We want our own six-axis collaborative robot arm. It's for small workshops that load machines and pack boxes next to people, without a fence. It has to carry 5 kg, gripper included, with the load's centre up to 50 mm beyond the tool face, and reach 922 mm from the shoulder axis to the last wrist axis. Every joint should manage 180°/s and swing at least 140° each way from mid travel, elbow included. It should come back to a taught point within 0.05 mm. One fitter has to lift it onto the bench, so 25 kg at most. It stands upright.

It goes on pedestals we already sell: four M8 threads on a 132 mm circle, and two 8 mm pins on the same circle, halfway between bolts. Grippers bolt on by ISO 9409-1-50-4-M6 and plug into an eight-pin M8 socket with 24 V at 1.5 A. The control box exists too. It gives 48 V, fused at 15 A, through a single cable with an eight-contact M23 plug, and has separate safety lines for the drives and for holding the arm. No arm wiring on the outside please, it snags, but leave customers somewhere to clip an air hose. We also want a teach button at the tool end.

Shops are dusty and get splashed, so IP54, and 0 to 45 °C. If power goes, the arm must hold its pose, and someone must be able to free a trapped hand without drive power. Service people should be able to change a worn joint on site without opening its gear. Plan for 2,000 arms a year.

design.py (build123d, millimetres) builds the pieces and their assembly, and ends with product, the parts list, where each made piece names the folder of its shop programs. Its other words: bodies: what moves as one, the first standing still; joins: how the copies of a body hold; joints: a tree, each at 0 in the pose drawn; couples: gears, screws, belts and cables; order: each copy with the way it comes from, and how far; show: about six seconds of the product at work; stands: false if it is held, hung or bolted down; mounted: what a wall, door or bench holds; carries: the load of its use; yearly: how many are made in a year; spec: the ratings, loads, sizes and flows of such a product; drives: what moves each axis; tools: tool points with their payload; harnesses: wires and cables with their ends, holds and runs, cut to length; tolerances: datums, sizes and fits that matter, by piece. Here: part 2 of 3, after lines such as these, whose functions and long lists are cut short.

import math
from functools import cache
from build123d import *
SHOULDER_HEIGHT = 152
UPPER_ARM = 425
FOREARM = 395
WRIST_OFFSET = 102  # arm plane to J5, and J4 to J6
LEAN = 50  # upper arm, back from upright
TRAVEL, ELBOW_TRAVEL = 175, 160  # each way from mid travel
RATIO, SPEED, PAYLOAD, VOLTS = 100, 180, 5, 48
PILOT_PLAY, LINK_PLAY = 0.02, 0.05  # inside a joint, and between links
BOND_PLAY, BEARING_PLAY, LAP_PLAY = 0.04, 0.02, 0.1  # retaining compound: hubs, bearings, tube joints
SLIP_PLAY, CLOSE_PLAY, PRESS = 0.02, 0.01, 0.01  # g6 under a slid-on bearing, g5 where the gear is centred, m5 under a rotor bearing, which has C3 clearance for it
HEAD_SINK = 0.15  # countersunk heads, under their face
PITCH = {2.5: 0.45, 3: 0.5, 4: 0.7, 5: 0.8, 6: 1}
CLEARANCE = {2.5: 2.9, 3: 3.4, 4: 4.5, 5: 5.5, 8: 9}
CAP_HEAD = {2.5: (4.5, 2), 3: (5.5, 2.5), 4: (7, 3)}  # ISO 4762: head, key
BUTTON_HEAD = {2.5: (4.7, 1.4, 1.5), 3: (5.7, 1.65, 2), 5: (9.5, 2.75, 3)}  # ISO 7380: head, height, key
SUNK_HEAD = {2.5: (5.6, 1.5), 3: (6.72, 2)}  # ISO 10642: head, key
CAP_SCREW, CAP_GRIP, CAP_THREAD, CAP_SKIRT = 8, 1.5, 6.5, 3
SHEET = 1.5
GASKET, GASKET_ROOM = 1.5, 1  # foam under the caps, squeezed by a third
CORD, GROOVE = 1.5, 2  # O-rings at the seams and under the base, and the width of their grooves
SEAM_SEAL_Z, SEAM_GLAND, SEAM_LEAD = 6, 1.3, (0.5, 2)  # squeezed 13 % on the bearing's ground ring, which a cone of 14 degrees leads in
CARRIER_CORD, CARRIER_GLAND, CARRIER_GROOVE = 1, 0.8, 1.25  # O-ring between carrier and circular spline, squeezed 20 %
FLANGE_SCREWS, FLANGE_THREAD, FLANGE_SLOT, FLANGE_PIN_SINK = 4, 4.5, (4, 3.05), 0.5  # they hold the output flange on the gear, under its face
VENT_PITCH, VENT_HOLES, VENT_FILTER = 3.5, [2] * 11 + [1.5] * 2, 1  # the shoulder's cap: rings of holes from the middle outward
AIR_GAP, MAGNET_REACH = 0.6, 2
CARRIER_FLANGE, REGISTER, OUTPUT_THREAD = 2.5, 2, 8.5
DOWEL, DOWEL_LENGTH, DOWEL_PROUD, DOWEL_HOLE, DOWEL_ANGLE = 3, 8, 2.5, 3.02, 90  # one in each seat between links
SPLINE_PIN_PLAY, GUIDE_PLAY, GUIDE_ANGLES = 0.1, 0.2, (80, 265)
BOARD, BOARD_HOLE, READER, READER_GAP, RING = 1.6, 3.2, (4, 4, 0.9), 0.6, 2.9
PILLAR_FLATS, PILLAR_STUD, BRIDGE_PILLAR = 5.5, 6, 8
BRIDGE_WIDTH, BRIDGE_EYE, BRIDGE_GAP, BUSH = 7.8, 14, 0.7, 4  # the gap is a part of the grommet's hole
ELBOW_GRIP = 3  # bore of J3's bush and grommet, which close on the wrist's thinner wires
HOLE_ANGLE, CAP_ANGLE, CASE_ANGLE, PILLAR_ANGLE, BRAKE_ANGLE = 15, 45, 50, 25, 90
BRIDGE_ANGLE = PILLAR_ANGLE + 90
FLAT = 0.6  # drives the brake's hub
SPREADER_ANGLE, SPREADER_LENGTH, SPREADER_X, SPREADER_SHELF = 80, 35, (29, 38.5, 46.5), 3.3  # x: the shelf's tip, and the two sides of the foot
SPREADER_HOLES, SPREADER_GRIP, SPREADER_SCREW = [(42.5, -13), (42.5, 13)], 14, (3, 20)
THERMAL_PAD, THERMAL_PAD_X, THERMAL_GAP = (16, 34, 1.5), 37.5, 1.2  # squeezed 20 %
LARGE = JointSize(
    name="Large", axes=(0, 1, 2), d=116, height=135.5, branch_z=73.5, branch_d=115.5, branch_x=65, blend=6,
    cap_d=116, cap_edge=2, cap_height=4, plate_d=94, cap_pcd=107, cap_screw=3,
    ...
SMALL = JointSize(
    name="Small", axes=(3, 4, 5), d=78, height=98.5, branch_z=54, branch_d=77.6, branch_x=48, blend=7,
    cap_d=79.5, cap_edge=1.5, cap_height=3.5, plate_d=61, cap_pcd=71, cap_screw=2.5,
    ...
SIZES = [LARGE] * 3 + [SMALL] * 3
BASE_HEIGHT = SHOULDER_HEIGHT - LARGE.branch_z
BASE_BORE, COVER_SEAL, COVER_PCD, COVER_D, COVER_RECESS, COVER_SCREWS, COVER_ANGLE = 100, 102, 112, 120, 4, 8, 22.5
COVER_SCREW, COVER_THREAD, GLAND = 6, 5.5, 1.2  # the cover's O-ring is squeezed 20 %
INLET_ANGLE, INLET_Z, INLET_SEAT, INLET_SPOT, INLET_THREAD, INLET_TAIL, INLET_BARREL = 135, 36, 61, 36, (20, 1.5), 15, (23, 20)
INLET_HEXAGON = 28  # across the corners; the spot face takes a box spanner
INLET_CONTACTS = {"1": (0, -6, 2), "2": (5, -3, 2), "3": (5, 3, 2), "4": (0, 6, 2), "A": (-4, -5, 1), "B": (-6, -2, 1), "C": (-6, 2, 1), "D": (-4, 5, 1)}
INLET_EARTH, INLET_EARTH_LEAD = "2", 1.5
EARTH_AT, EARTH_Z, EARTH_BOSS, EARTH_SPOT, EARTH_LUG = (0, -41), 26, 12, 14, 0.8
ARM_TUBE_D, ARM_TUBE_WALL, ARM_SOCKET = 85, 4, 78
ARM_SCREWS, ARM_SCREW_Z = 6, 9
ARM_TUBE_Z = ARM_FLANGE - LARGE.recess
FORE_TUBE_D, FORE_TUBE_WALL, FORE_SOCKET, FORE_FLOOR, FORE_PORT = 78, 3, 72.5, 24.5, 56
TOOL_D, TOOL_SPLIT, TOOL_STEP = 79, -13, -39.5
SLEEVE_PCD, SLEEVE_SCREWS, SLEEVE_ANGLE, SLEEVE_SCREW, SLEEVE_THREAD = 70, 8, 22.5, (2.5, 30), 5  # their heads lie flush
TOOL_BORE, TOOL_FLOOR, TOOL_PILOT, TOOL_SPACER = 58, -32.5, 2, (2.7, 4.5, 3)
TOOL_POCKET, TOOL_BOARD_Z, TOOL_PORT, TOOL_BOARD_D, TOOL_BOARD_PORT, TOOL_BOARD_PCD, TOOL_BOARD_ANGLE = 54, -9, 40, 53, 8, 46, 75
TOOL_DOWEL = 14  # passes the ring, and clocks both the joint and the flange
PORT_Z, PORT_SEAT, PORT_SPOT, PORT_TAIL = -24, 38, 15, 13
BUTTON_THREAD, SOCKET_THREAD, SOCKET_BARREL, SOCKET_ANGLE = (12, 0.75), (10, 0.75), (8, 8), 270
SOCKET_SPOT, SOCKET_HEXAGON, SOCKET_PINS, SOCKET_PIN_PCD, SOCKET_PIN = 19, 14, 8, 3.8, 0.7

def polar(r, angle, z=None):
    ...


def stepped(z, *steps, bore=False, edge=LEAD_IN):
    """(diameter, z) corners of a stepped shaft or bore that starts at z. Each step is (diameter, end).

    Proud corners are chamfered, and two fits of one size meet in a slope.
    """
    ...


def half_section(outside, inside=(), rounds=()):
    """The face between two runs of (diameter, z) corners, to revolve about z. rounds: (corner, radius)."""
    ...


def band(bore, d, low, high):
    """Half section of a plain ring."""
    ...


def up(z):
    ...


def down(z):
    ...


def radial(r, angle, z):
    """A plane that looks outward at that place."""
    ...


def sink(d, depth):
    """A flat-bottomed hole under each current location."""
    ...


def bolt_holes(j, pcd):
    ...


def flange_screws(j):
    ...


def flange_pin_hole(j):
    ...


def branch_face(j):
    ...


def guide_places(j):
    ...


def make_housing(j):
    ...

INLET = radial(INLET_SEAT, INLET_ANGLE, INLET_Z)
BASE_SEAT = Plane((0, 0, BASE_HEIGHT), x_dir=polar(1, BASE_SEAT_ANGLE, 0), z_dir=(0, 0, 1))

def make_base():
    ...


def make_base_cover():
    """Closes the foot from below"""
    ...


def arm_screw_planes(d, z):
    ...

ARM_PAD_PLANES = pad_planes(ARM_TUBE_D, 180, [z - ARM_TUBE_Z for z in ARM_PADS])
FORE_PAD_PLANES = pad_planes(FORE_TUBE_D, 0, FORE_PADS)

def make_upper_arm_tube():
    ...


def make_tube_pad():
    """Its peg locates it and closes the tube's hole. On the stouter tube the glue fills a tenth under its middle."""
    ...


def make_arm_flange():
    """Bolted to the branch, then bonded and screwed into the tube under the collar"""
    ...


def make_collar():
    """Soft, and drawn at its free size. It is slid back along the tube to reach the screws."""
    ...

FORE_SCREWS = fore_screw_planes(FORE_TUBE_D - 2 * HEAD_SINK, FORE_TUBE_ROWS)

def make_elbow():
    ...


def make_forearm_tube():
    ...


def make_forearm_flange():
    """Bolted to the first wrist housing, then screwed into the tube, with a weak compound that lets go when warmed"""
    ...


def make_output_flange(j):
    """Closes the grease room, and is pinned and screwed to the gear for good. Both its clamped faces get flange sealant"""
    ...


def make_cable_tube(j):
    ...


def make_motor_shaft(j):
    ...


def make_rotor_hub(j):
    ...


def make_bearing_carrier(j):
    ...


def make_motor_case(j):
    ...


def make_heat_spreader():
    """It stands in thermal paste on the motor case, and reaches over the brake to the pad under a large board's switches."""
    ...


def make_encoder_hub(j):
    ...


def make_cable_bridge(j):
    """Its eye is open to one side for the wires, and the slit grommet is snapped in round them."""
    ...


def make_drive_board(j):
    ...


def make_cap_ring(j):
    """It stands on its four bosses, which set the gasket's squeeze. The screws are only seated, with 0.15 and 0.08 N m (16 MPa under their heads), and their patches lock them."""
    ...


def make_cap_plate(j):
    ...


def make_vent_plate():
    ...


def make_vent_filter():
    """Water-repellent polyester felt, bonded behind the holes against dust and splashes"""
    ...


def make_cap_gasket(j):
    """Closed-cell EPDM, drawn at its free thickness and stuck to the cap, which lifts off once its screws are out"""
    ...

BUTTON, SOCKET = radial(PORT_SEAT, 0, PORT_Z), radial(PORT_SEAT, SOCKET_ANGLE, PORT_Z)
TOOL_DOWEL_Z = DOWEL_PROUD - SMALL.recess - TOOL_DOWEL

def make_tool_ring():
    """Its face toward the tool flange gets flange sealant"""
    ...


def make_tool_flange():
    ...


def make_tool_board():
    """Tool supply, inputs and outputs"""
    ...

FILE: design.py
# ---------------------------------------------------------------- bought: strain wave gear, hat type
def make_circular_spline(j):
    """The unit comes sealed between this ring and its bearing; that seal is left out"""
    with BuildPart() as spline:
        revolve(half_section(stepped(j.z_spline, (j.spline_d - CLOSE_PLAY, j.z_carrier)), stepped(j.z_spline, (j.teeth_d + 0.2, j.z_carrier), bore=True)), Axis.Z)
        bolt_holes(j, j.spline_pcd)
        with Locations(up(j.z_carrier)), PolarLocations(j.spline_pcd / 2, 1, j.pin_angle):
            sink(j.spline_pin[0] + SPLINE_PIN_PLAY, j.pin_room)
    return spline.part


def make_flexspline(j):
    bore, top, t = j.cup_bore, j.z_collar + 0.2, j.cup_wall
    outside = [(j.gear_d - PILOT_PLAY, j.z_brim), (j.gear_d - PILOT_PLAY, j.z_outer), (bore + 2 * t, j.z_outer), (bore + 2 * t, j.z_spline - 1), (j.teeth_d - 0.2, j.z_spline), (j.teeth_d - 0.2, top)]
    inside = [(j.brim_bore, j.z_brim), (j.brim_bore, j.z_outer - t), (bore, j.z_outer - t), (bore, top)]
    with BuildPart() as hat:
        revolve(half_section(outside, inside, [(outside[2], 0.6), (inside[2], 0.6 + t)]), Axis.Z)
        bolt_holes(j, j.output_pcd)
        flange_pin_hole(j)
        with Locations(up(j.z_outer)), flange_screws(j):
            sink(CLEARANCE[j.flange_screw[0]], j.brim)
    return hat.part


def make_wave_generator(j):
    """Cam and thin ball bearing. The oval of a few tenths is drawn round, and the splines without their teeth"""
    width, _, depth = j.key
    with BuildPart() as cam:
        revolve(half_section(stepped(j.z_cam, (j.cam_hub, j.z_spline), (j.cup_bore - 0.2, j.z_collar)), stepped(j.z_cam, (j.front[0], j.z_collar), bore=True, edge=0.3)), Axis.Z)
        for z in (j.z_spline, j.z_collar - 1):
            revolve(band(0.8 * j.cup_bore, 0.92 * j.cup_bore, z, z + 1), Axis.Z, mode=Mode.SUBTRACT)
        Box(j.front[0] / 2 - depth + width + 0.2, width, 2 * j.height, align=(Align.MIN, Align.CENTER, Align.CENTER), mode=Mode.SUBTRACT)
    return cam.part


def make_roller_bearing_outer(j):
    """Ordered with its outside ground to h7 and Ra 0.4, and with the cone for the seam seal."""
    edge, cone = SEAM_LEAD
    outside = [(j.gear_d - 2 * edge, j.z_outer), (j.gear_d, j.z_outer + edge), (j.gear_d, j.z_heads - cone), (j.gear_d - 2 * edge, j.z_heads)]
    with BuildPart() as ring:
        revolve(half_section(outside, stepped(j.z_outer, (j.race_d + 0.1, j.z_heads), bore=True)), Axis.Z)
        bolt_holes(j, j.output_pcd)
        flange_pin_hole(j)
        with Locations(up(j.z_outer + FLANGE_THREAD)), flange_screws(j):
            sink(j.flange_screw[0], FLANGE_THREAD)
    return ring.part


def make_roller_bearing_inner(j):
    with BuildPart() as ring:
        revolve(half_section(stepped(j.z_outer + 1, (j.race_d, j.z_spline)), stepped(j.z_outer + 1, (j.bearing_bore, j.z_spline), bore=True)), Axis.Z)
        with Locations(up(j.z_spline)), PolarLocations(j.spline_pcd / 2, j.screws, HOLE_ANGLE):
            sink(j.screw, OUTPUT_THREAD)
    return ring.part


# ---------------------------------------------------------------- bought: motor, brake, encoders
def make_stator(j):
    with BuildPart() as stack:
        with BuildSketch(up(j.z_stack)):
            Circle(j.stator_d / 2)
            Circle(j.gap_d / 2, mode=Mode.SUBTRACT)
            with PolarLocations(j.gap_d / 2, j.slots, 180 / j.slots):
                Rectangle(2.4, 1.2, mode=Mode.SUBTRACT)
        extrude(amount=j.stack)
    return stack.part


def make_windings(j):
    with BuildPart() as coils:
        for z in (j.z_stack - j.winding, j.z_stack + j.stack):
            revolve(half_section(stepped(z, (j.stator_d - 2 * j.bare_rim, z + j.winding), edge=0.8), stepped(z, (j.gap_d + 2.6, z + j.winding), bore=True, edge=0.8)), Axis.Z)
    return coils.part


def make_rotor(j):
    d, length = j.gap_d - 2 * AIR_GAP, j.stack + 2 * MAGNET_REACH
    with BuildPart() as rotor:
        with BuildSketch(up(j.z_stack - MAGNET_REACH)):
            Circle(d / 2)
            Circle(j.rotor_bore / 2, mode=Mode.SUBTRACT)
            with PolarLocations(d / 2, j.poles):  # between the magnets
                Rectangle(4, 0.5, mode=Mode.SUBTRACT)
        extrude(amount=length)
    return rotor.part


def make_brake_body(j):
    """Friction flange, three sleeves and the coil's pot. The brake is drawn closed, without its springs"""
    low, top, bore = j.z_brake + 3 * j.brake_plate + 0.15, j.z_brake + j.brake_length, j.steady[1] + 7
    with BuildPart() as body:
        revolve(band(bore, j.brake_d, j.z_brake, j.z_brake + j.brake_plate), Axis.Z)
        revolve(half_section(stepped(low, (j.brake_d, top)), stepped(low, (bore, top), bore=True)), Axis.Z)
        with Locations(up(top)), PolarLocations(j.brake_pcd / 2, 3, BRAKE_ANGLE):
            Cylinder(j.brake_screw[0] - 0.3, j.brake_length, align=(Align.CENTER, Align.CENTER, Align.MAX))
            sink(CLEARANCE[j.brake_screw[0]], j.brake_length)
    return body.part


def make_brake_armature(j):
    with BuildPart() as plate:
        with BuildSketch(up(j.z_brake + 2 * j.brake_plate)):
            Circle(j.brake_d / 2 - 1.5)
            Circle(j.steady[1] / 2 + 3.5, mode=Mode.SUBTRACT)
            with PolarLocations(j.brake_pcd / 2, 3, BRAKE_ANGLE):
                Circle(j.brake_screw[0] - 0.2, mode=Mode.SUBTRACT)
        extrude(amount=j.brake_plate)
    return plate.part


def make_brake_disc(j):
    with BuildPart() as disc:
        with BuildSketch(up(j.z_brake + 0.2)):
            Circle(j.rear[0] / 2 + 2.5)
        extrude(amount=j.z_end - j.brake_length / 3 - j.z_brake - 0.4)
        with BuildSketch(up(j.z_brake + j.brake_plate)):
            Circle(j.brake_pcd / 2 - j.brake_screw[0] - 0.5)
        extrude(amount=j.brake_plate)
        with BuildSketch(up(j.z_brake)):
            Circle(j.rear[0] / 2)
            with Locations((j.rear[0] / 2 - FLAT + 0.02, 0)):
                Rectangle(j.rear[0], j.rear[0], align=(Align.MIN, Align.CENTER), mode=Mode.SUBTRACT)
        extrude(amount=j.brake_length, mode=Mode.SUBTRACT)
    return disc.part


def make_motor_encoder_ring(j):
    with BuildPart() as ring:
        revolve(band(*j.motor_ring, j.z_ring, j.z_ring + RING), Axis.Z)
    return ring.part


def make_output_encoder_ring(j):
    bore, top = j.steady[0] + BOND_PLAY, j.z_ring + RING
    with BuildPart() as ring:
        revolve(half_section(stepped(j.z_ring, (bore + 1.4, j.z_ring + 0.5), (j.output_ring, top), edge=0.1), [(bore, j.z_ring), (bore, top)]), Axis.Z)
    return ring.part


def reader_places(j):
    """Under the board: one over the motor's ring, and two opposite over the output's, whose mean is free of that ring's run-out.

    Each is (place, turn), and is turned with its place, so that all lie along their track with the side of pin 1 outward.
    """
    return [(polar(d / 2 - 2.2, angle), angle) for d, angle in zip((j.motor_ring[1], j.output_ring, j.output_ring), j.reader_angles)]


def make_encoder_reader():
    with BuildPart() as reader:
        Box(*READER, align=(Align.CENTER, Align.CENTER, Align.MAX))
        with Locations((0.35 * READER[0], 0.35 * READER[1], 0.1 - READER[2])):  # marks pin 1
            sink(0.5, 0.1)
    return reader.part


# ---------------------------------------------------------------- bought: standard parts
def make_ball_bearing_inner(bore, d, width):
    with BuildPart() as ring:
        revolve(band(bore, bore + 0.32 * (d - bore), 0, width), Axis.Z)
    return ring.part


def make_ball_bearing_outer(bore, d, width):
    """Its balls and shields are one ring with it, and stand back from the faces"""
    race, shield = bore + 0.32 * (d - bore) + 0.1, d - 0.32 * (d - bore)
    with BuildPart() as ring:
        revolve(half_section([(d, 0), (d, width)], [(shield, 0), (shield, 0.3), (race, 0.3), (race, width - 0.3), (shield, width - 0.3), (shield, width)]), Axis.Z)
    return ring.part


def make_lip_seal(shaft, d, width):
    """Its open side, at z = width, looks toward the grease."""
    shape = [(0.93, 0), (1, 0.1), (1, 0.9), (0.93, 1), (0.72, 1), (0.72, 0.28), (0.3, 0.28), (0.3, 0.95), (0.2, 0.95), (0, 0.76), (0, 0.68), (0.2, 0.28), (0.2, 0)]
    with BuildPart() as seal:
        revolve(half_section([(shaft + across * (d - shaft), along * width) for across, along in shape]), Axis.Z)
    return seal.part


def make_o_ring(bore, cord=CORD):
    """Drawn at its free size."""
    with BuildPart() as ring:
        Torus((bore + cord) / 2, cord / 2)
    return ring.part


def make_thermal_pad():
    """Drawn at its free thickness"""
    with BuildPart() as pad:
        Box(*THERMAL_PAD, align=(Align.CENTER, Align.CENTER, Align.MAX))
    return pad.part


def make_wave_spring(bore, d, thickness, height):
    """Drawn as fitted, at half its free height."""
    wave = (height - thickness) / 2
    rims = [Edge.make_spline([polar(size / 2, a, wave + wave * math.cos(math.radians(3 * a))) for a in range(0, 360, 10)], periodic=True) for size in (bore, d)]
    with BuildPart() as spring:
        extrude(Face.make_surface_from_curves(*rims), amount=thickness, dir=(0, 0, 1))
    return spring.part


def make_circlip(groove, thickness, lug, width):
    with BuildPart() as ring:
        with BuildSketch():
            with Locations((0.2 * width, 0)):
                Circle(groove / 2 + 0.8 * width)
            with Locations((-groove / 2 - 0.3 * lug, 0.85 * lug), (-groove / 2 - 0.3 * lug, -0.85 * lug)):
                Circle(lug / 2)
                Circle(lug / 4.5, mode=Mode.SUBTRACT)
            Circle(groove / 2, mode=Mode.SUBTRACT)
            Rectangle(groove, 0.8 * lug, align=(Align.MAX, Align.CENTER), mode=Mode.SUBTRACT)
        extrude(amount=-thickness)
    return ring.part


def make_key(width, length):
    with BuildPart() as key:
        with BuildSketch():
            SlotOverall(length, width)
        extrude(amount=width)
    return key.part


def make_cap_screw(m, length):
    head, key = CAP_HEAD[m]
    with BuildPart() as screw:
        revolve(half_section([(0, -length), (0.76 * m, -length), (m, 0.12 * m - length), (m, 0), (head, 0), (head, 0.9 * m), (0.9 * head, m), (0, m)]), Axis.Z)
        with BuildSketch(up(m)):
            RegularPolygon(key / 2, 6, major_radius=False)
        extrude(amount=-0.55 * m, mode=Mode.SUBTRACT)
    return screw.part


def make_button_screw(m, length):
    head, height, key = BUTTON_HEAD[m]
    with BuildPart() as screw:
        with BuildSketch(Plane.XZ):
            with BuildLine():
                side = Polyline((0.65 * key, height), (0, height), (0, -length), (0.38 * m, -length), (m / 2, 0.12 * m - length), (m / 2, 0), (head / 2, 0), (head / 2, 0.15 * height))
                RadiusArc(side @ 0, side @ 1, 0.6 * head)
            make_face()
        revolve(axis=Axis.Z)
        with BuildSketch(up(height)):
            RegularPolygon(key / 2, 6, major_radius=False)
        extrude(amount=-0.65 * height, mode=Mode.SUBTRACT)
    return screw.part


def make_sunk_screw(m, length):
    head, key = SUNK_HEAD[m]
    with BuildPart() as screw:
        revolve(half_section([(0, -length), (0.76 * m, -length), (m, 0.12 * m - length), (m, (m - head) / 2), (head, 0), (0, 0)]), Axis.Z)
        with BuildSketch():
            RegularPolygon(key / 2, 6, major_radius=False)
        extrude(amount=-0.4 * m, mode=Mode.SUBTRACT)
    return screw.part


def make_dowel(d, length):
    with BuildPart() as dowel:
        revolve(half_section([(0, 0), *stepped(0, (d, length), edge=0.1 * d), (0, length)]), Axis.Z)
    return dowel.part


def make_pillar(length):
    with BuildPart() as pillar:
        with BuildSketch():
            RegularPolygon(PILLAR_FLATS / 2, 6, major_radius=False, rotation=30)
        extrude(amount=length)
        Cylinder(1.5, PILLAR_STUD, align=(Align.CENTER, Align.CENTER, Align.MAX))
        with Locations(up(length)):
            sink(3, PILLAR_STUD)
    return pillar.part


def make_tool_board_spacer():
    with BuildPart() as spacer:
        revolve(band(*TOOL_SPACER[:2], -TOOL_SPACER[2], 0), Axis.Z)
    return spacer.part


def make_grommet(hole, bore):
    """Slit on one side; the slit closes in the hole and is left out"""
    with BuildPart() as grommet:
        revolve(half_section(stepped(-SHEET, (hole + 3, 0), (hole, SHEET), (hole + 3, 2 * SHEET)), stepped(-SHEET, (bore, 2 * SHEET), bore=True)), Axis.Z)
    return grommet.part


def make_cable_bush(hole, bore):
    """Slit like the grommet. It grips the wires where they enter the cable tube"""
    with BuildPart() as bush:
        revolve(half_section(stepped(-1, (hole + 3, 0), (hole + 0.2, BUSH)), stepped(-1, (bore, BUSH), bore=True)), Axis.Z)
    return bush.part


def make_socket_shell(thread, tail, flange, barrel, length):
    with BuildPart() as shell:
        revolve(half_section(stepped(-tail, (thread, 0), (barrel, length)), stepped(-tail, (0.75 * barrel, length), bore=True, edge=0.2)), Axis.Z)
        with BuildSketch():
            RegularPolygon(flange / 2, 6)
            Circle(0.75 * barrel / 2, mode=Mode.SUBTRACT)
        extrude(amount=length / 4)
    return shell.part


def make_base_socket_insert():
    barrel, length = INLET_BARREL
    with BuildPart() as insert:
        with BuildSketch(up(-INLET_TAIL)):
            Circle(0.75 * barrel / 2)
        extrude(amount=INLET_TAIL + length / 4)
        for name, (x, y, d) in INLET_CONTACTS.items():
            with Locations((x, y)):
                Cylinder(d / 2, length - 1 - INLET_EARTH_LEAD * (name != INLET_EARTH), align=(Align.CENTER, Align.CENTER, Align.MIN))
    return insert.part


SOCKET_CONTACTS = {str(n + 1): (*polar(SOCKET_PIN_PCD / 2, n * 360 / SOCKET_PINS), SOCKET_PIN) for n in range(SOCKET_PINS)}


def make_tool_socket_insert():
    """Female, since it carries the supply."""
    barrel, length = SOCKET_BARREL
    with BuildPart() as insert:
        with BuildSketch(up(-PORT_TAIL)):
            Circle(0.75 * barrel / 2)
        extrude(amount=PORT_TAIL + length - 1)
        with Locations(up(length - 1)), PolarLocations(SOCKET_PIN_PCD / 2, SOCKET_PINS):
            sink(SOCKET_PIN, length - 1)
    return insert.part


def make_teach_button():
    with BuildPart() as button:
        revolve(half_section([(0, -PORT_TAIL), *stepped(-PORT_TAIL, (BUTTON_THREAD[0], 0), (PORT_SPOT - 1, 1.5)), (0, 1.5)]), Axis.Z)
        revolve(band(8, 10.5, 0.5, 1.5), Axis.Z, mode=Mode.SUBTRACT)
    return button.part


def make_status_light():
    with BuildPart() as ring:
        revolve(band(8, 10.5, 0.5, 1.8), Axis.Z)
    return ring.part


def make_earth_washer():
    with BuildPart() as washer:
        revolve(band(4.3, 9, 0, EARTH_LUG), Axis.Z)
    return washer.part


# ---------------------------------------------------------------- where the joints stand
def frame(origin, x_dir, z_dir):
    return Plane(origin, x_dir=x_dir, z_dir=z_dir).location


ALONG_ARM = Vector(-math.sin(math.radians(LEAN)), 0, math.cos(math.radians(LEAN)))
SHOULDER_AT = Vector(0, 0, SHOULDER_HEIGHT)
ELBOW_AT = SHOULDER_AT + ALONG_ARM * UPPER_ARM
WRIST_AT = ELBOW_AT + Vector(FOREARM, 0, 0)
X, Y, Z = Vector(1, 0, 0), Vector(0, 1, 0), Vector(0, 0, 1)
HOUSING = [frame(Z * BASE_HEIGHT, Y, Z),
           frame(SHOULDER_AT + Y * LARGE.branch_x, ALONG_ARM, Y),
           frame(ELBOW_AT + Y * LARGE.branch_x, -ALONG_ARM, Y),
           frame(WRIST_AT + Y * SMALL.branch_z, -X, -Y),
           frame(WRIST_AT + Y * WRIST_OFFSET + Z * SMALL.branch_z, -Y, -Z),
           frame(WRIST_AT + (Y + Z) * WRIST_OFFSET + X * SMALL.branch_z, -Z, -X)]
BRANCH = [place * branch_face(j).location for place, j in zip(HOUSING, SIZES)]
TOOL = HOUSING[5]
OUTPUT = [BASE_SEAT.location, BRANCH[0], frame(HOUSING[2].position, X, Y), BRANCH[4], BRANCH[5], TOOL]  # the seat that each joint's output lies in
DOWELLED = [*zip(BRANCH, SIZES), (OUTPUT[0], LARGE), (OUTPUT[2], LARGE)]
ARM = BRANCH[1] * Pos(0, 0, ARM_TUBE_Z)
PADS = [*(ARM * plane.location for plane in ARM_PAD_PLANES), *(BRANCH[3] * plane.location for plane in FORE_PAD_PLANES)]
SPREADER = Pos(0, 0, LARGE.z_brake) * Rot(0, 0, SPREADER_ANGLE)
VENTED = 1  # the shoulder
TOOL_BOARD = TOOL * down(TOOL_BOARD_Z - TOOL_SPACER[2]).location
EARTH = Pos(*EARTH_AT) * down(EARTH_Z).location


def circle_of(z, pcd, count, angle):
    return [Rot(0, 0, angle + k * 360 / count) * Pos(pcd / 2, 0, z) for k in range(count)]


def fitted(j, frames, piece, *places):
    """Copies of a piece in each joint of that size."""
    return [frames[k] * place * piece for k in j.axes for place in places or [Location()]]


if __name__ == "__main__":
    L, S = LARGE, SMALL
    arm_flange, collar, reader, pad, large_plate = make_arm_flange(), make_collar(), make_encoder_reader(), make_tube_pad(), make_cap_plate(L)
    board_screw, bridge_pillar, cover_screw = make_cap_screw(3, 6), make_pillar(BRIDGE_PILLAR), make_button_screw(L.cap_screw, COVER_SCREW)
    arm_screw, tube_screw, forearm_screw, sunk_screw = make_cap_screw(4, 12), make_button_screw(5, 10), make_cap_screw(3, 30), make_sunk_screw(3, 8)
    dowel, plate_z = make_dowel(DOWEL, DOWEL_LENGTH), L.height + L.cap_height - SHEET
    sleeve_screw, tool_board_screw, spacer = make_sunk_screw(*SLEEVE_SCREW), make_cap_screw(2.5, 8), make_tool_board_spacer()
    large_bush, large_grommet = make_cable_bush(L.tube_bore, L.grommet[1]), make_grommet(*L.grommet)
    cover_z = COVER_RECESS - SHEET
    assembly = Compound(children=[
        Location() * make_base(),  # Base-1
        Pos(0, 0, COVER_RECESS + GLAND - CORD / 2) * make_o_ring(COVER_SEAL),  # Base seal-1
        Pos(0, 0, cover_z) * make_base_cover(),  # Base cover-1
        *[down(cover_z).location * p * cover_screw for p in circle_of(0, COVER_PCD, COVER_SCREWS, COVER_ANGLE)],  # Base cover screw
        INLET.location * make_socket_shell(INLET_THREAD[0], INLET_TAIL, INLET_HEXAGON, *INLET_BARREL),  # Base socket-1
        INLET.location * make_base_socket_insert(),  # Base socket insert-1
        EARTH * make_earth_washer(),  # Earth washer-1
        EARTH * Pos(0, 0, EARTH_LUG) * make_cap_screw(4, 8),  # Earth screw-1
        *[seat * Pos(*polar(j.output_pcd / 2, DOWEL_ANGLE, DOWEL_PROUD - j.recess - DOWEL_LENGTH)) * dowel for seat, j in DOWELLED],  # Link dowel
        ARM * make_upper_arm_tube(),  # Upper arm tube-1
        *[end * arm_flange for end in BRANCH[1:3]],  # Arm flange
        *[end * collar for end in BRANCH[1:3]],  # Collar
        *[end * p * arm_screw for end in BRANCH[1:3] for p in circle_of(ARM_TUBE_Z, L.output_pcd, L.screws, HOLE_ANGLE)],  # Arm flange screw
        *[end * p.location * tube_screw for end in BRANCH[1:3] for p in arm_screw_planes(ARM_TUBE_D, ARM_SCREW_Z)],  # Arm tube screw
        OUTPUT[2] * make_elbow(),  # Elbow-1
        BRANCH[3] * make_forearm_tube(),  # Forearm tube-1
        BRANCH[3] * make_forearm_flange(),  # Forearm flange-1
        *[BRANCH[3] * p * forearm_screw for p in circle_of(FORE_FLOOR - S.recess, S.output_pcd, S.screws, HOLE_ANGLE)],  # Forearm flange screw
        *[BRANCH[3] * p.location * sunk_screw for p in FORE_SCREWS],  # Forearm tube screw
        *[place * pad for place in PADS],  # Tube pad
        TOOL * make_tool_ring(),  # Tool ring-1
        TOOL * Pos(*polar(S.output_pcd / 2, DOWEL_ANGLE, TOOL_DOWEL_Z)) * make_dowel(DOWEL, TOOL_DOWEL),  # Tool dowel-1
        TOOL * make_tool_flange(),  # Tool flange-1

        *[TOOL * down(TOOL_STEP + HEAD_SINK).location * p * sleeve_screw for p in circle_of(0, SLEEVE_PCD, SLEEVE_SCREWS, SLEEVE_ANGLE)],  # Tool flange screw
        *[TOOL_BOARD * p * spacer for p in circle_of(0, TOOL_BOARD_PCD, 3, TOOL_BOARD_ANGLE)],  # Tool board spacer
        TOOL_BOARD * make_tool_board(),  # Tool board-1
        *[TOOL_BOARD * p * tool_board_screw for p in circle_of(BOARD, TOOL_BOARD_PCD, 3, TOOL_BOARD_ANGLE)],  # Tool board screw
        TOOL * SOCKET.location * make_socket_shell(SOCKET_THREAD[0], PORT_TAIL, SOCKET_HEXAGON, *SOCKET_BARREL),  # Tool socket-1
        TOOL * SOCKET.location * make_tool_socket_insert(),  # Tool socket insert-1
        TOOL * BUTTON.location * make_teach_button(),  # Teach button-1
        TOOL * BUTTON.location * make_status_light(),  # Status light-1
        *fitted(L, HOUSING, make_housing(L)),  # Large housing
        *fitted(L, HOUSING, make_o_ring(L.gear_d), Pos(0, 0, SEAM_SEAL_Z + GROOVE / 2)),  # Large seam seal
        *fitted(L, HOUSING, make_dowel(*L.guide[:2]), *[Pos(*at, L.z_motor - L.guide[2]) for at in guide_places(L)]),  # Large guide pin
        *fitted(L, OUTPUT, make_output_flange(L)),  # Large output flange
        *fitted(L, OUTPUT, dowel, *circle_of(FLANGE_PIN_SINK - L.recess, L.flange_pcd, 1, L.flange_pin_angle)),  # Large flange dowel
        *fitted(L, OUTPUT, make_sunk_screw(*L.flange_screw), *[p * down(HEAD_SINK).location for p in circle_of(-L.recess, L.flange_pcd, FLANGE_SCREWS, L.pin_angle)]),  # Large flange screw
        *fitted(L, OUTPUT, make_cable_tube(L)),  # Large cable tube
        *[seat * Pos(0, 0, -L.recess) * large_bush for seat in OUTPUT[:2]],  # Large cable bush
        OUTPUT[2] * Pos(0, 0, -L.recess) * make_cable_bush(L.tube_bore, ELBOW_GRIP),  # Elbow cable bush-1
        *fitted(L, OUTPUT, make_lip_seal(*L.nose_seal), Pos(0, 0, L.z_hub - L.nose_seal[2])),  # Large nose seal
        *fitted(L, OUTPUT, make_flexspline(L)),  # Large flexspline
        *fitted(L, OUTPUT, make_roller_bearing_outer(L)),  # Large crossed roller bearing outer ring
        *fitted(L, OUTPUT, make_cap_screw(L.screw, L.output_screw), *circle_of(L.z_heads, L.output_pcd, L.screws, HOLE_ANGLE)),  # Large output screw
        *fitted(L, HOUSING, make_roller_bearing_inner(L)),  # Large crossed roller bearing inner ring
        *fitted(L, HOUSING, make_circular_spline(L)),  # Large circular spline
        *fitted(L, HOUSING, make_dowel(*L.spline_pin[:2]), *circle_of(L.z_pin, L.spline_pcd, 1, L.pin_angle)),  # Large spline dowel
        *fitted(L, HOUSING, make_cap_screw(L.screw, L.spline_screw), *circle_of(L.z_motor, L.spline_pcd, L.screws, HOLE_ANGLE)),  # Large spline screw
        *fitted(L, HOUSING, make_wave_generator(L)),  # Large wave generator
        *fitted(L, HOUSING, make_motor_shaft(L)),  # Large motor shaft
        *fitted(L, HOUSING, make_key(*L.key[:2]), radial(L.front[0] / 2 - L.key[2], 0, L.z_key).location),  # Large key
        *fitted(L, HOUSING, make_circlip(*L.circlip), Pos(0, 0, L.z_cam)),  # Large circlip
        *fitted(L, HOUSING, make_bearing_carrier(L)),  # Large bearing carrier
        *fitted(L, HOUSING, make_o_ring(L.carrier_seal, CARRIER_CORD), Pos(0, 0, L.z_carrier + CARRIER_GLAND - CARRIER_CORD / 2)),  # Large carrier seal
        *fitted(L, HOUSING, make_lip_seal(*L.motor_seal), down(L.z_front - 1).location),  # Large motor seal
        *fitted(L, HOUSING, make_ball_bearing_inner(*L.front), Pos(0, 0, L.z_front)),  # Large front bearing inner ring
        *fitted(L, HOUSING, make_ball_bearing_outer(*L.front), Pos(0, 0, L.z_front)),  # Large front bearing outer ring
        *fitted(L, HOUSING, make_rotor_hub(L)),  # Large rotor hub
        *fitted(L, HOUSING, make_rotor(L)),  # Large motor rotor
        *fitted(L, HOUSING, make_stator(L)),  # Large motor stator
        *fitted(L, HOUSING, make_windings(L)),  # Large motor windings
        *fitted(L, HOUSING, make_ball_bearing_inner(*L.rear), Pos(0, 0, L.z_rear)),  # Large rear bearing inner ring
        *fitted(L, HOUSING, make_ball_bearing_outer(*L.rear), Pos(0, 0, L.z_rear)),  # Large rear bearing outer ring
        *fitted(L, HOUSING, make_wave_spring(*L.spring), Pos(0, 0, L.z_spring)),  # Large wave spring
        *fitted(L, HOUSING, make_motor_case(L)),  # Large motor case
        *fitted(L, HOUSING, make_cap_screw(L.screw, L.case_screw), *circle_of(L.z_brake, L.case_pcd, 4, CASE_ANGLE)),  # Large case screw
        *fitted(L, HOUSING, make_brake_body(L)),  # Large brake
        *fitted(L, HOUSING, make_brake_armature(L)),  # Large brake armature
        *fitted(L, HOUSING, make_brake_disc(L)),  # Large brake disc
        *fitted(L, HOUSING, make_cap_screw(*L.brake_screw), *circle_of(L.z_brake + L.brake_length, L.brake_pcd, 3, BRAKE_ANGLE)),  # Large brake screw
        *fitted(L, HOUSING, make_encoder_hub(L)),  # Large encoder hub
        *fitted(L, OUTPUT, make_ball_bearing_inner(*L.steady), Pos(0, 0, L.z_ring - L.steady[2])),  # Large tube bearing inner ring
        *fitted(L, HOUSING, make_ball_bearing_outer(*L.steady), Pos(0, 0, L.z_ring - L.steady[2])),  # Large tube bearing outer ring
        *fitted(L, HOUSING, make_motor_encoder_ring(L)),  # Large motor encoder ring
        *fitted(L, OUTPUT, make_output_encoder_ring(L)),  # Large output encoder ring
        *fitted(L, HOUSING, reader, *[Pos(*at, L.z_board) * Rot(0, 0, turn) for at, turn in reader_places(L)]),  # Large encoder reader
        *fitted(L, HOUSING, make_pillar(L.pillar), *circle_of(L.z_brake, L.case_pcd, 4, PILLAR_ANGLE)),  # Large board pillar
        *fitted(L, HOUSING, make_heat_spreader(), SPREADER),  # Heat spreader
        *fitted(L, HOUSING, make_cap_screw(*SPREADER_SCREW), *[SPREADER * Pos(*at, SPREADER_GRIP) for at in SPREADER_HOLES]),  # Heat spreader screw
        *fitted(L, HOUSING, make_thermal_pad(), SPREADER * Pos(THERMAL_PAD_X, 0, L.pillar)),  # Thermal pad
        *fitted(L, HOUSING, make_drive_board(L), Pos(0, 0, L.z_board)),  # Large drive board
        *fitted(L, HOUSING, board_screw, *circle_of(L.z_board + BOARD, L.case_pcd, 2, PILLAR_ANGLE), *circle_of(L.z_bridge + SHEET, L.case_pcd, 2, BRIDGE_ANGLE)),  # Large board screw
        *fitted(L, HOUSING, bridge_pillar, *circle_of(L.z_board + BOARD, L.case_pcd, 2, BRIDGE_ANGLE)),  # Large bridge pillar
        *fitted(L, HOUSING, make_cable_bridge(L), Pos(0, 0, L.z_bridge) * Rot(0, 0, BRIDGE_ANGLE)),  # Large cable bridge
        *[place * Pos(0, 0, L.z_bridge) * large_grommet for place in HOUSING[:2]],  # Large grommet
        HOUSING[2] * Pos(0, 0, L.z_bridge) * make_grommet(L.grommet[0], ELBOW_GRIP),  # Elbow grommet-1
        *fitted(L, HOUSING, make_cap_gasket(L), Pos(0, 0, L.z_seat - GASKET)),  # Large cap gasket
        *fitted(L, HOUSING, make_cap_ring(L)),  # Large cap ring
        *[HOUSING[k] * Pos(0, 0, plate_z) * large_plate for k in L.axes if k != VENTED],  # Large cap plate
        HOUSING[VENTED] * Pos(0, 0, plate_z) * make_vent_plate(),  # Vent plate-1
        HOUSING[VENTED] * Pos(0, 0, plate_z - VENT_FILTER) * make_vent_filter(),  # Vent filter-1
        *fitted(L, HOUSING, make_button_screw(L.cap_screw, CAP_SCREW), *circle_of(L.z_seat + CAP_GRIP, L.cap_pcd, 4, CAP_ANGLE)),  # Large cap screw
        *fitted(S, HOUSING, make_housing(S)),  # Small housing
        *fitted(S, HOUSING, make_o_ring(S.gear_d), Pos(0, 0, SEAM_SEAL_Z + GROOVE / 2)),  # Small seam seal
        *fitted(S, HOUSING, make_dowel(*S.guide[:2]), *[Pos(*at, S.z_motor - S.guide[2]) for at in guide_places(S)]),  # Small guide pin
        *fitted(S, OUTPUT, make_output_flange(S)),  # Small output flange
        *fitted(S, OUTPUT, dowel, *circle_of(FLANGE_PIN_SINK - S.recess, S.flange_pcd, 1, S.flange_pin_angle)),  # Small flange dowel
        *fitted(S, OUTPUT, make_sunk_screw(*S.flange_screw), *[p * down(HEAD_SINK).location for p in circle_of(-S.recess, S.flange_pcd, FLANGE_SCREWS, S.pin_angle)]),  # Small flange screw
        *fitted(S, OUTPUT, make_cable_tube(S)),  # Small cable tube
        *fitted(S, OUTPUT, make_cable_bush(S.tube_bore, S.grommet[1]), Pos(0, 0, -S.recess)),  # Small cable bush
        *fitted(S, OUTPUT, make_lip_seal(*S.nose_seal), Pos(0, 0, S.z_hub - S.nose_seal[2])),  # Small nose seal
        *fitted(S, OUTPUT, make_flexspline(S)),  # Small flexspline
        *fitted(S, OUTPUT, make_roller_bearing_outer(S)),  # Small crossed roller bearing outer ring
        *fitted(S, OUTPUT, make_cap_screw(S.screw, S.output_screw), *circle_of(S.z_heads, S.output_pcd, S.screws, HOLE_ANGLE)),  # Small output screw
        *fitted(S, HOUSING, make_roller_bearing_inner(S)),  # Small crossed roller bearing inner ring
        *fitted(S, HOUSING, make_circular_spline(S)),  # Small circular spline
        *fitted(S, HOUSING, make_dowel(*S.spline_pin[:2]), *circle_of(S.z_pin, S.spline_pcd, 1, S.pin_angle)),  # Small spline dowel
        *fitted(S, HOUSING, make_cap_screw(S.screw, S.spline_screw), *circle_of(S.z_motor, S.spline_pcd, S.screws, HOLE_ANGLE)),  # Small spline screw
        *fitted(S, HOUSING, make_wave_generator(S)),  # Small wave generator
        *fitted(S, HOUSING, make_motor_shaft(S)),  # Small motor shaft
        *fitted(S, HOUSING, make_key(*S.key[:2]), radial(S.front[0] / 2 - S.key[2], 0, S.z_key).location),  # Small key
        *fitted(S, HOUSING, make_circlip(*S.circlip), Pos(0, 0, S.z_cam)),  # Small circlip
        *fitted(S, HOUSING, make_bearing_carrier(S)),  # Small bearing carrier
        *fitted(S, HOUSING, make_o_ring(S.carrier_seal, CARRIER_CORD), Pos(0, 0, S.z_carrier + CARRIER_GLAND - CARRIER_CORD / 2)),  # Small carrier seal
        *fitted(S, HOUSING, make_lip_seal(*S.motor_seal), down(S.z_front - 1).location),  # Small motor seal
        *fitted(S, HOUSING, make_ball_bearing_inner(*S.front), Pos(0, 0, S.z_front)),  # Small front bearing inner ring
        *fitted(S, HOUSING, make_ball_bearing_outer(*S.front), Pos(0, 0, S.z_front)),  # Small front bearing outer ring
        *fitted(S, HOUSING, make_rotor_hub(S)),  # Small rotor hub
        *fitted(S, HOUSING, make_rotor(S)),  # Small motor rotor
        *fitted(S, HOUSING, make_stator(S)),  # Small motor stator
        *fitted(S, HOUSING, make_windings(S)),  # Small motor windings
        *fitted(S, HOUSING, make_ball_bearing_inner(*S.rear), Pos(0, 0, S.z_rear)),  # Small rear bearing inner ring
        *fitted(S, HOUSING, make_ball_bearing_outer(*S.rear), Pos(0, 0, S.z_rear)),  # Small rear bearing outer ring
        *fitted(S, HOUSING, make_wave_spring(*S.spring), Pos(0, 0, S.z_spring)),  # Small wave spring
        *fitted(S, HOUSING, make_motor_case(S)),  # Small motor case
        *fitted(S, HOUSING, make_cap_screw(S.screw, S.case_screw), *circle_of(S.z_brake, S.case_pcd, 4, CASE_ANGLE)),  # Small case screw
        *fitted(S, HOUSING, make_brake_body(S)),  # Small brake
        *fitted(S, HOUSING, make_brake_armature(S)),  # Small brake armature
        *fitted(S, HOUSING, make_brake_disc(S)),  # Small brake disc
        *fitted(S, HOUSING, make_cap_screw(*S.brake_screw), *circle_of(S.z_brake + S.brake_length, S.brake_pcd, 3, BRAKE_ANGLE)),  # Small brake screw
        *fitted(S, HOUSING, make_encoder_hub(S)),  # Small encoder hub
        *fitted(S, OUTPUT, make_ball_bearing_inner(*S.steady), Pos(0, 0, S.z_ring - S.steady[2])),  # Small tube bearing inner ring
        *fitted(S, HOUSING, make_ball_bearing_outer(*S.steady), Pos(0, 0, S.z_ring - S.steady[2])),  # Small tube bearing outer ring
        *fitted(S, HOUSING, make_motor_encoder_ring(S)),  # Small motor encoder ring
        *fitted(S, OUTPUT, make_output_encoder_ring(S)),  # Small output encoder ring
        *fitted(S, HOUSING, reader, *[Pos(*at, S.z_board) * Rot(0, 0, turn) for at, turn in reader_places(S)]),  # Small encoder reader
        *fitted(S, HOUSING, make_pillar(S.pillar), *circle_of(S.z_brake, S.case_pcd, 4, PILLAR_ANGLE)),  # Small board pillar
        *fitted(S, HOUSING, make_drive_board(S), Pos(0, 0, S.z_board)),  # Small drive board
        *fitted(S, HOUSING, board_screw, *circle_of(S.z_board + BOARD, S.case_pcd, 2, PILLAR_ANGLE), *circle_of(S.z_bridge + SHEET, S.case_pcd, 2, BRIDGE_ANGLE)),  # Small board screw
        *fitted(S, HOUSING, bridge_pillar, *circle_of(S.z_board + BOARD, S.case_pcd, 2, BRIDGE_ANGLE)),  # Small bridge pillar
        *fitted(S, HOUSING, make_cable_bridge(S), Pos(0, 0, S.z_bridge) * Rot(0, 0, BRIDGE_ANGLE)),  # Small cable bridge
        *fitted(S, HOUSING, make_grommet(*S.grommet), Pos(0, 0, S.z_bridge)),  # Small grommet
        *fitted(S, HOUSING, make_cap_gasket(S), Pos(0, 0, S.z_seat - GASKET)),  # Small cap gasket
        *fitted(S, HOUSING, make_cap_ring(S)),  # Small cap ring
        *fitted(S, HOUSING, make_cap_plate(S), Pos(0, 0, S.height + S.cap_height - SHEET)),  # Small cap plate
        *fitted(S, HOUSING, make_button_screw(S.cap_screw, CAP_SCREW), *circle_of(S.z_seat + CAP_GRIP, S.cap_pcd, 4, CAP_ANGLE)),  # Small cap screw
    ])


# ---------------------------------------------------------------- parts list
CAST, BAR, PAINT, BRIGHT = "aluminium A356", "aluminium 6061-T6", "white paint", "aluminium"  # castings come heat treated to T6, with no step for it
LINKS = ["base", "shoulder", "upper arm", "forearm", "wrist 1", "wrist 2", "tool"]
AXES = ["J1", "J2", "J3", "J4", "J5", "J6"]


def at(place, *point):
    return [round(v, 3) for v in (place * Pos(*point)).position]


def way(place, *direction):
    return [round(v, 6) for v in (place * Pos(*direction)).position - place.position]


def made(name, material, finish):
    return {name: {"folder": name.lower().replace(" ", "_"), "material": material, "finish": finish}}


def bought(name, material, finish, grams, **more):
    return {"bought": name, "material": material, "finish": finish, "grams": grams, **more}


def locked(m, length, standard="ISO4762"):
    return {"bought": f"{standard} M{m}x{length} with thread lock"}


def dowel_entry(d, length):
    return {"bought": f"ISO2338 {d}x{length}"}


def thread(male, d, pitch, start, end):
    return {"male": male, "d": d, "pitch": pitch, "from": list(start), "to": list(end)}


def pillar_entry(length):
    return bought(f"male-female hexagon standoff M3 x {length} + 6, 5.5 across flats, brass", "brass", "brass", round(0.22 * length, 1),
                  threads=[thread(True, 3, PITCH[3], (0, 0, 0), (0, 0, -PILLAR_STUD)), thread(False, 3, PITCH[3], (0, 0, length), (0, 0, length - PILLAR_STUD))])


def grommet_entry(hole, bore, grams):
    return bought(f"rubber grommet for a {hole} mm hole, {hole} x {bore}, {SHEET} mm panel, slit", "rubber", "black rubber", grams, flexible=True)


def bush_entry(hole, bore, grams):
    return bought(f"rubber cable bush for a {hole} mm hole, bore {bore}, slit", "rubber", "black rubber", grams)


def joint_pieces(j):
    def by_size(large, small):
        return large if j is LARGE else small

    def size(sizes):
        return " x ".join(f"{v:g}" for v in sizes)

    def rotor_bearing(number, sizes):
        return {"bought": f"thin section ball bearing {number}, {size(sizes)}, C3 clearance", "material": "bearing steel", "finish": "ground steel"}

    gear = f"strain wave reducer, high-torque series, size {j.frame}, {RATIO} to 1, {j.gear_torque} N m ({j.gear_lasting} on average), hollow hat unit with crossed roller bearing"
    motor = f"frameless torque motor {j.stator_d} x {j.stack}, bore {j.rotor_bore}, {j.motor_torque} N m, 48 V, 3000 rpm"
    brake = f"spring-applied brake {j.brake_torque} N m, {VOLTS} V {j.brake_watts} W, hollow, bore {j.rear[0]}, {j.brake_d} x {j.brake_length}"
    steady = f"thin section ball bearing {by_size(6704, 6700)}, {size(j.steady)}"
    front = by_size(bought("thin section bearing 30 x 42 x 7, radial, 2.9 kN, C3 clearance", "bearing steel", "ground steel", 13), rotor_bearing(6803, j.front))
    rear = rotor_bearing(by_size(6805, 6802), j.rear)
    spline_threads = [thread(False, j.screw, PITCH[j.screw], at(p, 0, 0, 0), at(p, 0, 0, -OUTPUT_THREAD)) for p in circle_of(j.z_spline, j.spline_pcd, j.screws, HOLE_ANGLE)]
    flange_threads = [thread(False, j.flange_screw[0], PITCH[j.flange_screw[0]], at(p, 0, 0, 0), at(p, 0, 0, FLANGE_THREAD)) for p in circle_of(j.z_outer, j.flange_pcd, FLANGE_SCREWS, j.pin_angle)]
    pieces = {f"{j.name} {name}": entry for name, entry in {
        "flexspline": bought(gear, "alloy steel", "bright steel", by_size(150, 50)),
        "circular spline": bought(gear, "ductile iron", "grey steel", by_size(175, 42)),
        "wave generator": bought(gear, "alloy steel", "bright steel", by_size(170, 32)),
        "crossed roller bearing outer ring": bought(gear, "bearing steel", "grey steel", by_size(510, 165), threads=flange_threads),
        "crossed roller bearing inner ring": bought(gear, "bearing steel", "ground steel", by_size(410, 122), threads=spline_threads),
        "motor stator": bought(motor, "laminated silicon steel", "steel", by_size(291, 36)),
        "motor windings": bought(motor, "copper, potted", "copper", by_size(200, 40)),
        "motor rotor": bought(motor, "steel ring with neodymium magnets", "nickel", by_size(191, 32)),
        "brake": bought(brake, "mild steel S235", "zinc steel", by_size(270, 88)),
        "brake armature": bought(brake, "mild steel S235", "grey steel", by_size(62, 16)),
        "brake disc": bought(brake, "steel hub, disc with linings", "black linings", by_size(28, 11)),
        "motor encoder ring": bought(f"magnetic encoder ring {size(j.motor_ring)}, absolute 18 bit", "stainless steel 430", "black magnetic track on steel", by_size(18, 6)),
        "output encoder ring": bought(f"magnetic encoder ring {j.steady[0]} x {j.output_ring}, absolute 18 bit", "stainless steel 430", "black magnetic track on steel", by_size(11, 4)),
        "encoder reader": bought("magnetic encoder reader, off axis, absolute, SPI, QFN 4 x 4", "epoxy", "black plastic", 0.05),
        "front bearing inner ring": front, "front bearing outer ring": front,
        "rear bearing inner ring": rear, "rear bearing outer ring": rear,
        "tube bearing inner ring": bought(steady, "bearing steel", "ground steel", by_size(2, 0.7)),
        "tube bearing outer ring": bought(steady, "bearing steel", "ground steel", by_size(4, 1.2)),
        "nose seal": bought(f"rotary shaft seal {size(j.nose_seal)}, type A, nbr", "rubber", "black rubber", by_size(3, 0.8)),
        "motor seal": bought(f"rotary shaft seal {size(j.motor_seal)}, type A, nbr", "rubber", "black rubber", by_size(4.5, 2)),
        "seam seal": {"bought": f"ORING {j.gear_d}x{CORD}"},  # NBR 70 in a groove packed with grease: it slides at 0.17 m/s at most, and drags about 1.4 and 0.6 N m
        "carrier seal": {"bought": f"ORING {j.carrier_seal}x{CARRIER_CORD}"},
        "flange dowel": dowel_entry(DOWEL, DOWEL_LENGTH), "flange screw": locked(*j.flange_screw, "ISO10642"),
        "spline dowel": dowel_entry(*j.spline_pin[:2]), "guide pin": dowel_entry(*j.guide[:2]),
        "wave spring": bought(f"wave spring washer {size(j.spring[1::-1])} x {j.spring[2]}, free height {2 * j.spring[3]:g}, {by_size(60, 30)} N", "spring steel", "bright steel", by_size(0.9, 0.25), flexible=True),
        "key": bought(f"parallel key DIN6885 A {j.key[0]} x {size(j.key[:2])}, steel C45", "steel C45", "bright steel", by_size(1.1, 0.24)),
        "circlip": bought(f"shaft circlip DIN 471 {j.front[0]} x {j.circlip[1]}, groove {j.circlip[0]} x {j.circlip[1] + 0.1:g}", "spring steel", "blackened spring steel", by_size(3.3, 0.8), flexible=True),
        "board pillar": pillar_entry(j.pillar), "bridge pillar": pillar_entry(BRIDGE_PILLAR),
        "grommet": grommet_entry(*j.grommet, by_size(0.23, 0.19)),
        "cable bush": bush_entry(j.tube_bore, j.grommet[1], by_size(1.5, 0.3)),
        "output screw": {"bought": f"ISO4762 M{j.screw}x{j.output_screw} with locking patch"}, "spline screw": locked(j.screw, j.spline_screw), "case screw": locked(j.screw, j.case_screw),
        "brake screw": locked(*j.brake_screw), "board screw": locked(3, 6),
        "cap screw": {"bought": f"ISO7380 M{j.cap_screw}x{CAP_SCREW} with locking patch", "finish": "stainless steel"},  # liquid thread lock would crack the cap
    }.items()}
    for name, material, finish in [
            ("housing", CAST, PAINT), ("output flange", BAR, BRIGHT), ("cable tube", BAR, BRIGHT), ("motor shaft", "alloy steel 42CrMo4", "blackened steel"),
            ("bearing carrier", BAR, BRIGHT), ("rotor hub", BAR, BRIGHT), ("motor case", BAR, BRIGHT), ("encoder hub", BAR, BRIGHT), ("drive board", "FR4", "green"),
            ("cable bridge", "aluminium 5052-H32", BRIGHT), ("cap ring", "PC-ABS", "#ff5a45 plastic"),
            ("cap plate", "aluminium 5052-H32", PAINT), ("cap gasket", "foam", "black foam")]:
        pieces |= made(f"{j.name} {name}", material, finish)
    return pieces


INLET_NAME = f"circular connector M23, {len(INLET_CONTACTS)} pins (3 power, leading earth, 4 signal), panel, M20 thread, 250 V, 20 A"
SOCKET_NAME = "circular connector M8 A, 8 pins, panel, front mount, 30 V, 1.5 A"
BUTTON_NAME = "piezo push button 12 mm, momentary, flush, ring lit 24 V"
PIECES = {
    **made("Base", CAST, PAINT), **made("Base cover", "aluminium 5052-H32", BRIGHT), **made("Elbow", CAST, PAINT),
    **made("Upper arm tube", BAR, PAINT), **made("Arm flange", BAR, BRIGHT), **made("Collar", "TPE", "#a6a6a6 plastic"),
    **made("Forearm tube", BAR, PAINT), **made("Forearm flange", BAR, BRIGHT), **made("Tube pad", "PC-ABS", "white plastic"),
    **made("Vent plate", "aluminium 5052-H32", PAINT), **made("Vent filter", "felt", "black felt"),
    **made("Tool ring", BAR, BRIGHT), **made("Tool flange", BAR, BRIGHT), **made("Tool board", "FR4", "green"),
    **joint_pieces(LARGE), **joint_pieces(SMALL),
    "Elbow grommet": grommet_entry(LARGE.grommet[0], ELBOW_GRIP, 0.26), "Elbow cable bush": bush_entry(LARGE.tube_bore, ELBOW_GRIP, 1.5),
    "Base seal": {"bought": f"ORING {COVER_SEAL}x{CORD}"}, "Base cover screw": locked(LARGE.cap_screw, COVER_SCREW, "ISO7380"),
    "Earth screw": {"bought": "ISO4762 M4x8"}, "Earth washer": {"bought": "ISO7089 M4"},
    "Arm flange screw": locked(4, 12), "Arm tube screw": locked(5, 10, "ISO7380"), "Forearm flange screw": locked(3, 30),
    "Forearm tube screw": {**locked(3, 8, "ISO10642"), "finish": PAINT}, "Link dowel": dowel_entry(DOWEL, DOWEL_LENGTH), "Tool dowel": dowel_entry(DOWEL, TOOL_DOWEL),
    "Tool flange screw": {**locked(*SLEEVE_SCREW, "ISO10642"), "finish": "stainless steel"}, "Tool board screw": locked(2.5, 8),
    **made("Heat spreader", "aluminium 6063-T6", BRIGHT), "Heat spreader screw": locked(*SPREADER_SCREW),
    "Thermal pad": bought("thermal gap pad {} x {} x {}, 5 W/mK, insulating, 30 Shore 00".format(*THERMAL_PAD), "silicone", "grey rubber", 2.4),
    "Tool board spacer": bought("round spacer {} x {} x {}, brass".format(*TOOL_SPACER), "brass", "brass", 0.26),
    "Base socket": bought(INLET_NAME, "brass, nickel plated", "nickel", 40, threads=[thread(True, *INLET_THREAD, (0, 0, 0), (0, 0, -INLET_TAIL))]),
    "Base socket insert": bought(INLET_NAME, "pa66", "black plastic", 9),
    "Tool socket": bought(SOCKET_NAME, "brass, nickel plated", "nickel", 7, threads=[thread(True, *SOCKET_THREAD, (0, 0, 0), (0, 0, -PORT_TAIL))]),
    "Tool socket insert": bought(SOCKET_NAME, "pa66", "black plastic", 1),
    "Teach button": bought(BUTTON_NAME, "stainless steel", "stainless steel", 7, threads=[thread(True, *BUTTON_THREAD, (0, 0, 0), (0, 0, -PORT_TAIL))]),
    "Status light": bought(BUTTON_NAME, "PC", "#40c060 plastic", 0.1),
}

# ---------------------------------------------------------------- what moves with what
WITH_OUTPUT = ["output flange", "flange dowel", "flange screw", "cable tube", "cable bush", "nose seal", "flexspline", "crossed roller bearing outer ring", "output screw",
               "tube bearing inner ring", "output encoder ring"]
WITH_ROTOR = ["motor shaft", "wave generator", "key", "circlip", "front bearing inner ring", "rotor hub", "motor rotor", "rear bearing inner ring", "brake disc",
              "encoder hub", "tube bearing outer ring", "motor encoder ring"]
WITH_HOUSING = [name for name in (piece.partition(" ")[2] for piece in joint_pieces(LARGE)) if name not in [*WITH_OUTPUT, *WITH_ROTOR, "cap plate"]]
CAP_PLATES = ["Large cap plate-1", "Vent plate-1", "Large cap plate-2", "Small cap plate-1", "Small cap plate-2", "Small cap plate-3"]
IN_THE_ELBOW = {"Large grommet-3": "Elbow grommet-1", "Large cable bush-3": "Elbow cable bush-1"}


def numbered(name, count, lot=0):
    return [f"{name}-{lot * count + n + 1}" for n in range(count)]


def of(k, *names):
    """The copies of these pieces in joint k."""
    j = SIZES[k]
    counts = {"output screw": j.screws, "spline screw": j.screws, "case screw": 4, "brake screw": 3, "board pillar": 4, "board screw": 4, "cap screw": 4,
              "bridge pillar": 2, "guide pin": 2, "encoder reader": 3, "flange screw": FLANGE_SCREWS}
    return [IN_THE_ELBOW.get(copy, copy) for name in names for copy in numbered(f"{j.name} {name}", counts.get(name, 1), k % 3)]


def cooling(k):
    """Spreader, screws and pad. The wrist's boards lose under 1 W, and have none."""
    return [numbered(name, count, k) for name, count in (("Heat spreader", 1), ("Heat spreader screw", len(SPREADER_HOLES)), ("Thermal pad", 1)) if k in LARGE.axes]


*BRANCH_DOWELS, BASE_DOWEL, ELBOW_DOWEL = numbered("Link dowel", len(DOWELLED))
BODIES = {link: [] for link in LINKS}
BODIES["upper arm"] += ["Upper arm tube-1", "Vent filter-1", *numbered("Arm flange", 2), *numbered("Collar", 2), *numbered("Tube pad", 2),
                        *numbered("Arm flange screw", 2 * LARGE.screws), *numbered("Arm tube screw", 2 * ARM_SCREWS)]
BODIES["forearm"] += ["Elbow-1", ELBOW_DOWEL, "Forearm tube-1", "Forearm flange-1", *numbered("Tube pad", 2, 1),
                      *numbered("Forearm flange screw", SMALL.screws), *numbered("Forearm tube screw", len(FORE_SCREWS))]
BODIES["tool"] += ["Tool ring-1", "Tool dowel-1", "Tool flange-1", "Tool board-1", "Tool socket-1", "Tool socket insert-1", "Teach button-1", "Status light-1",
                   *numbered("Tool flange screw", SLEEVE_SCREWS), *numbered("Tool board screw", 3), *numbered("Tool board spacer", 3)]
# Each collar's lip is shut in by its groove. Glue is epoxy on stators, magnet rings and tube pads, silicone at the cap plates, the gaskets' and thermal pads' own tack, and else retaining compound.
JOINS = [["Forearm tube-1", "Elbow-1", "glue"], ["Forearm tube-1", "Forearm flange-1", "glue"], ["Vent filter-1", "Vent plate-1", "glue"],
         ["Base socket insert-1", "Base socket-1", "press"], ["Tool socket insert-1", "Tool socket-1", "press"],  # they come latched in their shells
         [BASE_DOWEL, "Base-1", "press"], [ELBOW_DOWEL, "Elbow-1", "press"], ["Tool dowel-1", "Tool ring-1", "press"],
         *[[piece, "Upper arm tube-1", "glue"] for piece in numbered("Arm flange", 2) + numbered("Tube pad", 2)],
         *[[piece, "Forearm tube-1", "glue"] for piece in numbered("Tube pad", 2, 1)],
         *[[f"Thermal pad-{k + 1}", f"Heat spreader-{k + 1}", "glue"] for k in LARGE.axes]]
JOINTS, COUPLES, DRIVES = [], [], []
MID_TRAVEL = [0, LEAN, -90 - LEAN, 90, 90, 0]  # from the pose as drawn; the controller ends the travel and keeps the links apart
# Rated torque: 12 A make 1.93 N m in the large motor, and 135 N m through a gear of 70 %, which bears 140 on average. The small motor gives 15 through a gear of 60 %, which bears 14.
for k, (j, name, axis) in enumerate(zip(SIZES, AXES, [Z, Y, Y, Y, Z, X])):
    housing_moves = k < 2
    housing_link, output_link = (LINKS[k + 1], LINKS[k]) if housing_moves else (LINKS[k], LINKS[k + 1])
    travel, line = ELBOW_TRAVEL if name == "J3" else TRAVEL, {"type": "hinge", "at": at(HOUSING[k], 0, 0, j.z_outer + j.bearing_width / 2), "axis": list(axis)}
    BODIES[housing_link] += [*of(k, *WITH_HOUSING), CAP_PLATES[k], BRANCH_DOWELS[k], *sum(cooling(k), [])]
    BODIES[output_link] += of(k, *WITH_OUTPUT)
    BODIES[f"{name} rotor"] = of(k, *WITH_ROTOR)
    JOINTS += [{"name": name, "on": LINKS[k], "moves": LINKS[k + 1], **line, "range": [MID_TRAVEL[k] - travel, MID_TRAVEL[k] + travel]},
               {"name": f"{name} rotor", "on": housing_link, "moves": f"{name} rotor", **line}]
    COUPLES += [{"follows": f"{name} rotor", "drive": name, "ratio": RATIO if housing_moves else -RATIO, "between": of(k, "wave generator", "flexspline"), "unit": True}]
    DRIVES += [{"joint": name, "by": of(k, "motor stator", "motor rotor"), "rated": j.rated, "peak": j.peak, "speed": SPEED, "brake": True}]
    JOINS += [[*of(k, a, b), "press"] for a, b in [
        ("nose seal", "output flange"), ("cable bush", "cable tube"), ("motor seal", "bearing carrier"),  # lip seals are drawn without their oversize
        ("front bearing inner ring", "motor shaft"), ("rear bearing inner ring", "motor shaft"), ("front bearing outer ring", "bearing carrier"),
        ("circular spline", "housing"), ("bearing carrier", "housing"), ("spline dowel", "housing")]]  # the housing is warmed to 70 C for carrier and spline
    JOINS += [[pin, *of(k, "housing"), "press"] for pin in (*of(k, "guide pin"), BRANCH_DOWELS[k])]
    JOINS += [[CAP_PLATES[k], *of(k, "cap ring"), "glue"]]
    JOINS += [[*of(k, a, b), "glue"] for a, b in [
        ("cable tube", "output flange"), ("motor stator", "motor case"), ("rotor hub", "motor shaft"), ("motor rotor", "rotor hub"), ("cap gasket", "cap ring"),
        ("motor encoder ring", "encoder hub"), ("tube bearing outer ring", "encoder hub"), ("front bearing outer ring", "bearing carrier"),  # its light fit only centres it
        ("encoder hub", "motor shaft"), ("tube bearing inner ring", "cable tube"), ("output encoder ring", "cable tube")]]  # the last three with a weak compound, to be drawn off
    JOINS += [[chip, *of(k, "drive board"), "solder"] for chip in of(k, "encoder reader")]


# ---------------------------------------------------------------- order of assembly
def put(copies, place=None, direction=(0, 0, 1), travel=150, **more):
    return {"put": copies, "from": way(place, *direction), "travel": travel, **more} if place else {"put": copies}


def group(name, *steps):
    return {"group": name, "steps": list(steps)}


BACK = (0, 0, -1)


def rotor_unit(k):
    """Both bearings are pressed on while the bare shaft stands on its nose."""
    h, n = HOUSING[k], AXES[k]
    return [group(f"{n} carrier", put(of(k, "bearing carrier")), put(of(k, "motor seal"), h, BACK), put(of(k, "front bearing inner ring", "front bearing outer ring"), h)),
            group(f"{n} magnets", put(of(k, "rotor hub")), put(of(k, "motor rotor"), h)),
            group(f"{n} rotor unit", put(of(k, "motor shaft")), put([f"@{n} carrier"], h), put([f"@{n} magnets"], h),
                  put(of(k, "rear bearing inner ring", "rear bearing outer ring"), h), put(of(k, "key"), h, (1, 0, 0), 20))]


def gear_head(k):
    """The housing takes its dowel and the rotor's carrier while a tube through the empty motor room backs its web.

    The greased gear follows while the seat is still warm and has play, so no press force passes a bearing. Its output screws are only dropped in, for the housing to shut them in.
    """
    h, n = HOUSING[k], AXES[k]
    gear = of(k, "flexspline", "circular spline", "wave generator", "crossed roller bearing outer ring", "crossed roller bearing inner ring")
    return [*rotor_unit(k),
            group(f"{n} gear", put(gear), put(of(k, "flange dowel"), h, BACK), put(of(k, "output screw"), h)),
            group(f"{n} output", put(of(k, "output flange")), put(of(k, "cable tube"), h), put(of(k, "nose seal"), h)),
            group(f"{n} gear head", put(of(k, "housing")), put(of(k, "spline dowel"), h, BACK), put(of(k, "guide pin"), h), put([BRANCH_DOWELS[k]], BRANCH[k]),
                  *[put(copies, h, BACK) for copies in ([f"@{n} rotor unit"], of(k, "carrier seal"), of(k, "seam seal"), [f"@{n} gear"])], put(of(k, "spline screw"), h),
                  *[put(copies, h, BACK) for copies in (of(k, "circlip"), [f"@{n} output"], of(k, "flange screw"))])]


def joint_module(k):
    """Each joint is built, run in and calibrated on the bench. It goes on and off its link whole, by its captive output screws.

    The motor case is held by its pillars and runs down the guide pins before the magnets pull; grease keeps the wave spring in its bore.
    """
    h, n = HOUSING[k], AXES[k]
    return [*gear_head(k),
            group(f"{n} stator", put(of(k, "motor case")), put(of(k, "motor stator", "motor windings"), h, BACK), put(of(k, "wave spring"), h, BACK), put(of(k, "board pillar"), h)),
            group(f"{n} encoder", put(of(k, "encoder hub")), put(of(k, "motor encoder ring"), h)),
            group(f"{n} board", put(of(k, "drive board")), put(of(k, "encoder reader"), h, BACK)),
            group(f"{n} joint", put([f"@{n} gear head"]), *[put(copies, h) for copies in (
                [f"@{n} stator"], of(k, "case screw"), of(k, "brake", "brake armature", "brake disc"), of(k, "brake screw"),
                [f"@{n} encoder"], of(k, "tube bearing inner ring", "tube bearing outer ring"), of(k, "output encoder ring"), *cooling(k),
                [f"@{n} board"], of(k, "bridge pillar"), of(k, "cable bridge"), of(k, "board screw"), of(k, "grommet"))], put(of(k, "cable bush"), h, BACK))]

def arm_end(end):
    """The flange is bolted to its joint before there is a tube in the driver's way."""
    k = end + 1
    return group(f"{AXES[k]} end", put([f"@{AXES[k]} joint"]), put([f"Arm flange-{k}"], BRANCH[k]), put(numbered("Arm flange screw", LARGE.screws, end), BRANCH[k]))


def radial_screws(copies, place, planes, **more):
    return [put([screw], place * plane.location, travel=20, **more) for screw, plane in zip(copies, planes)]
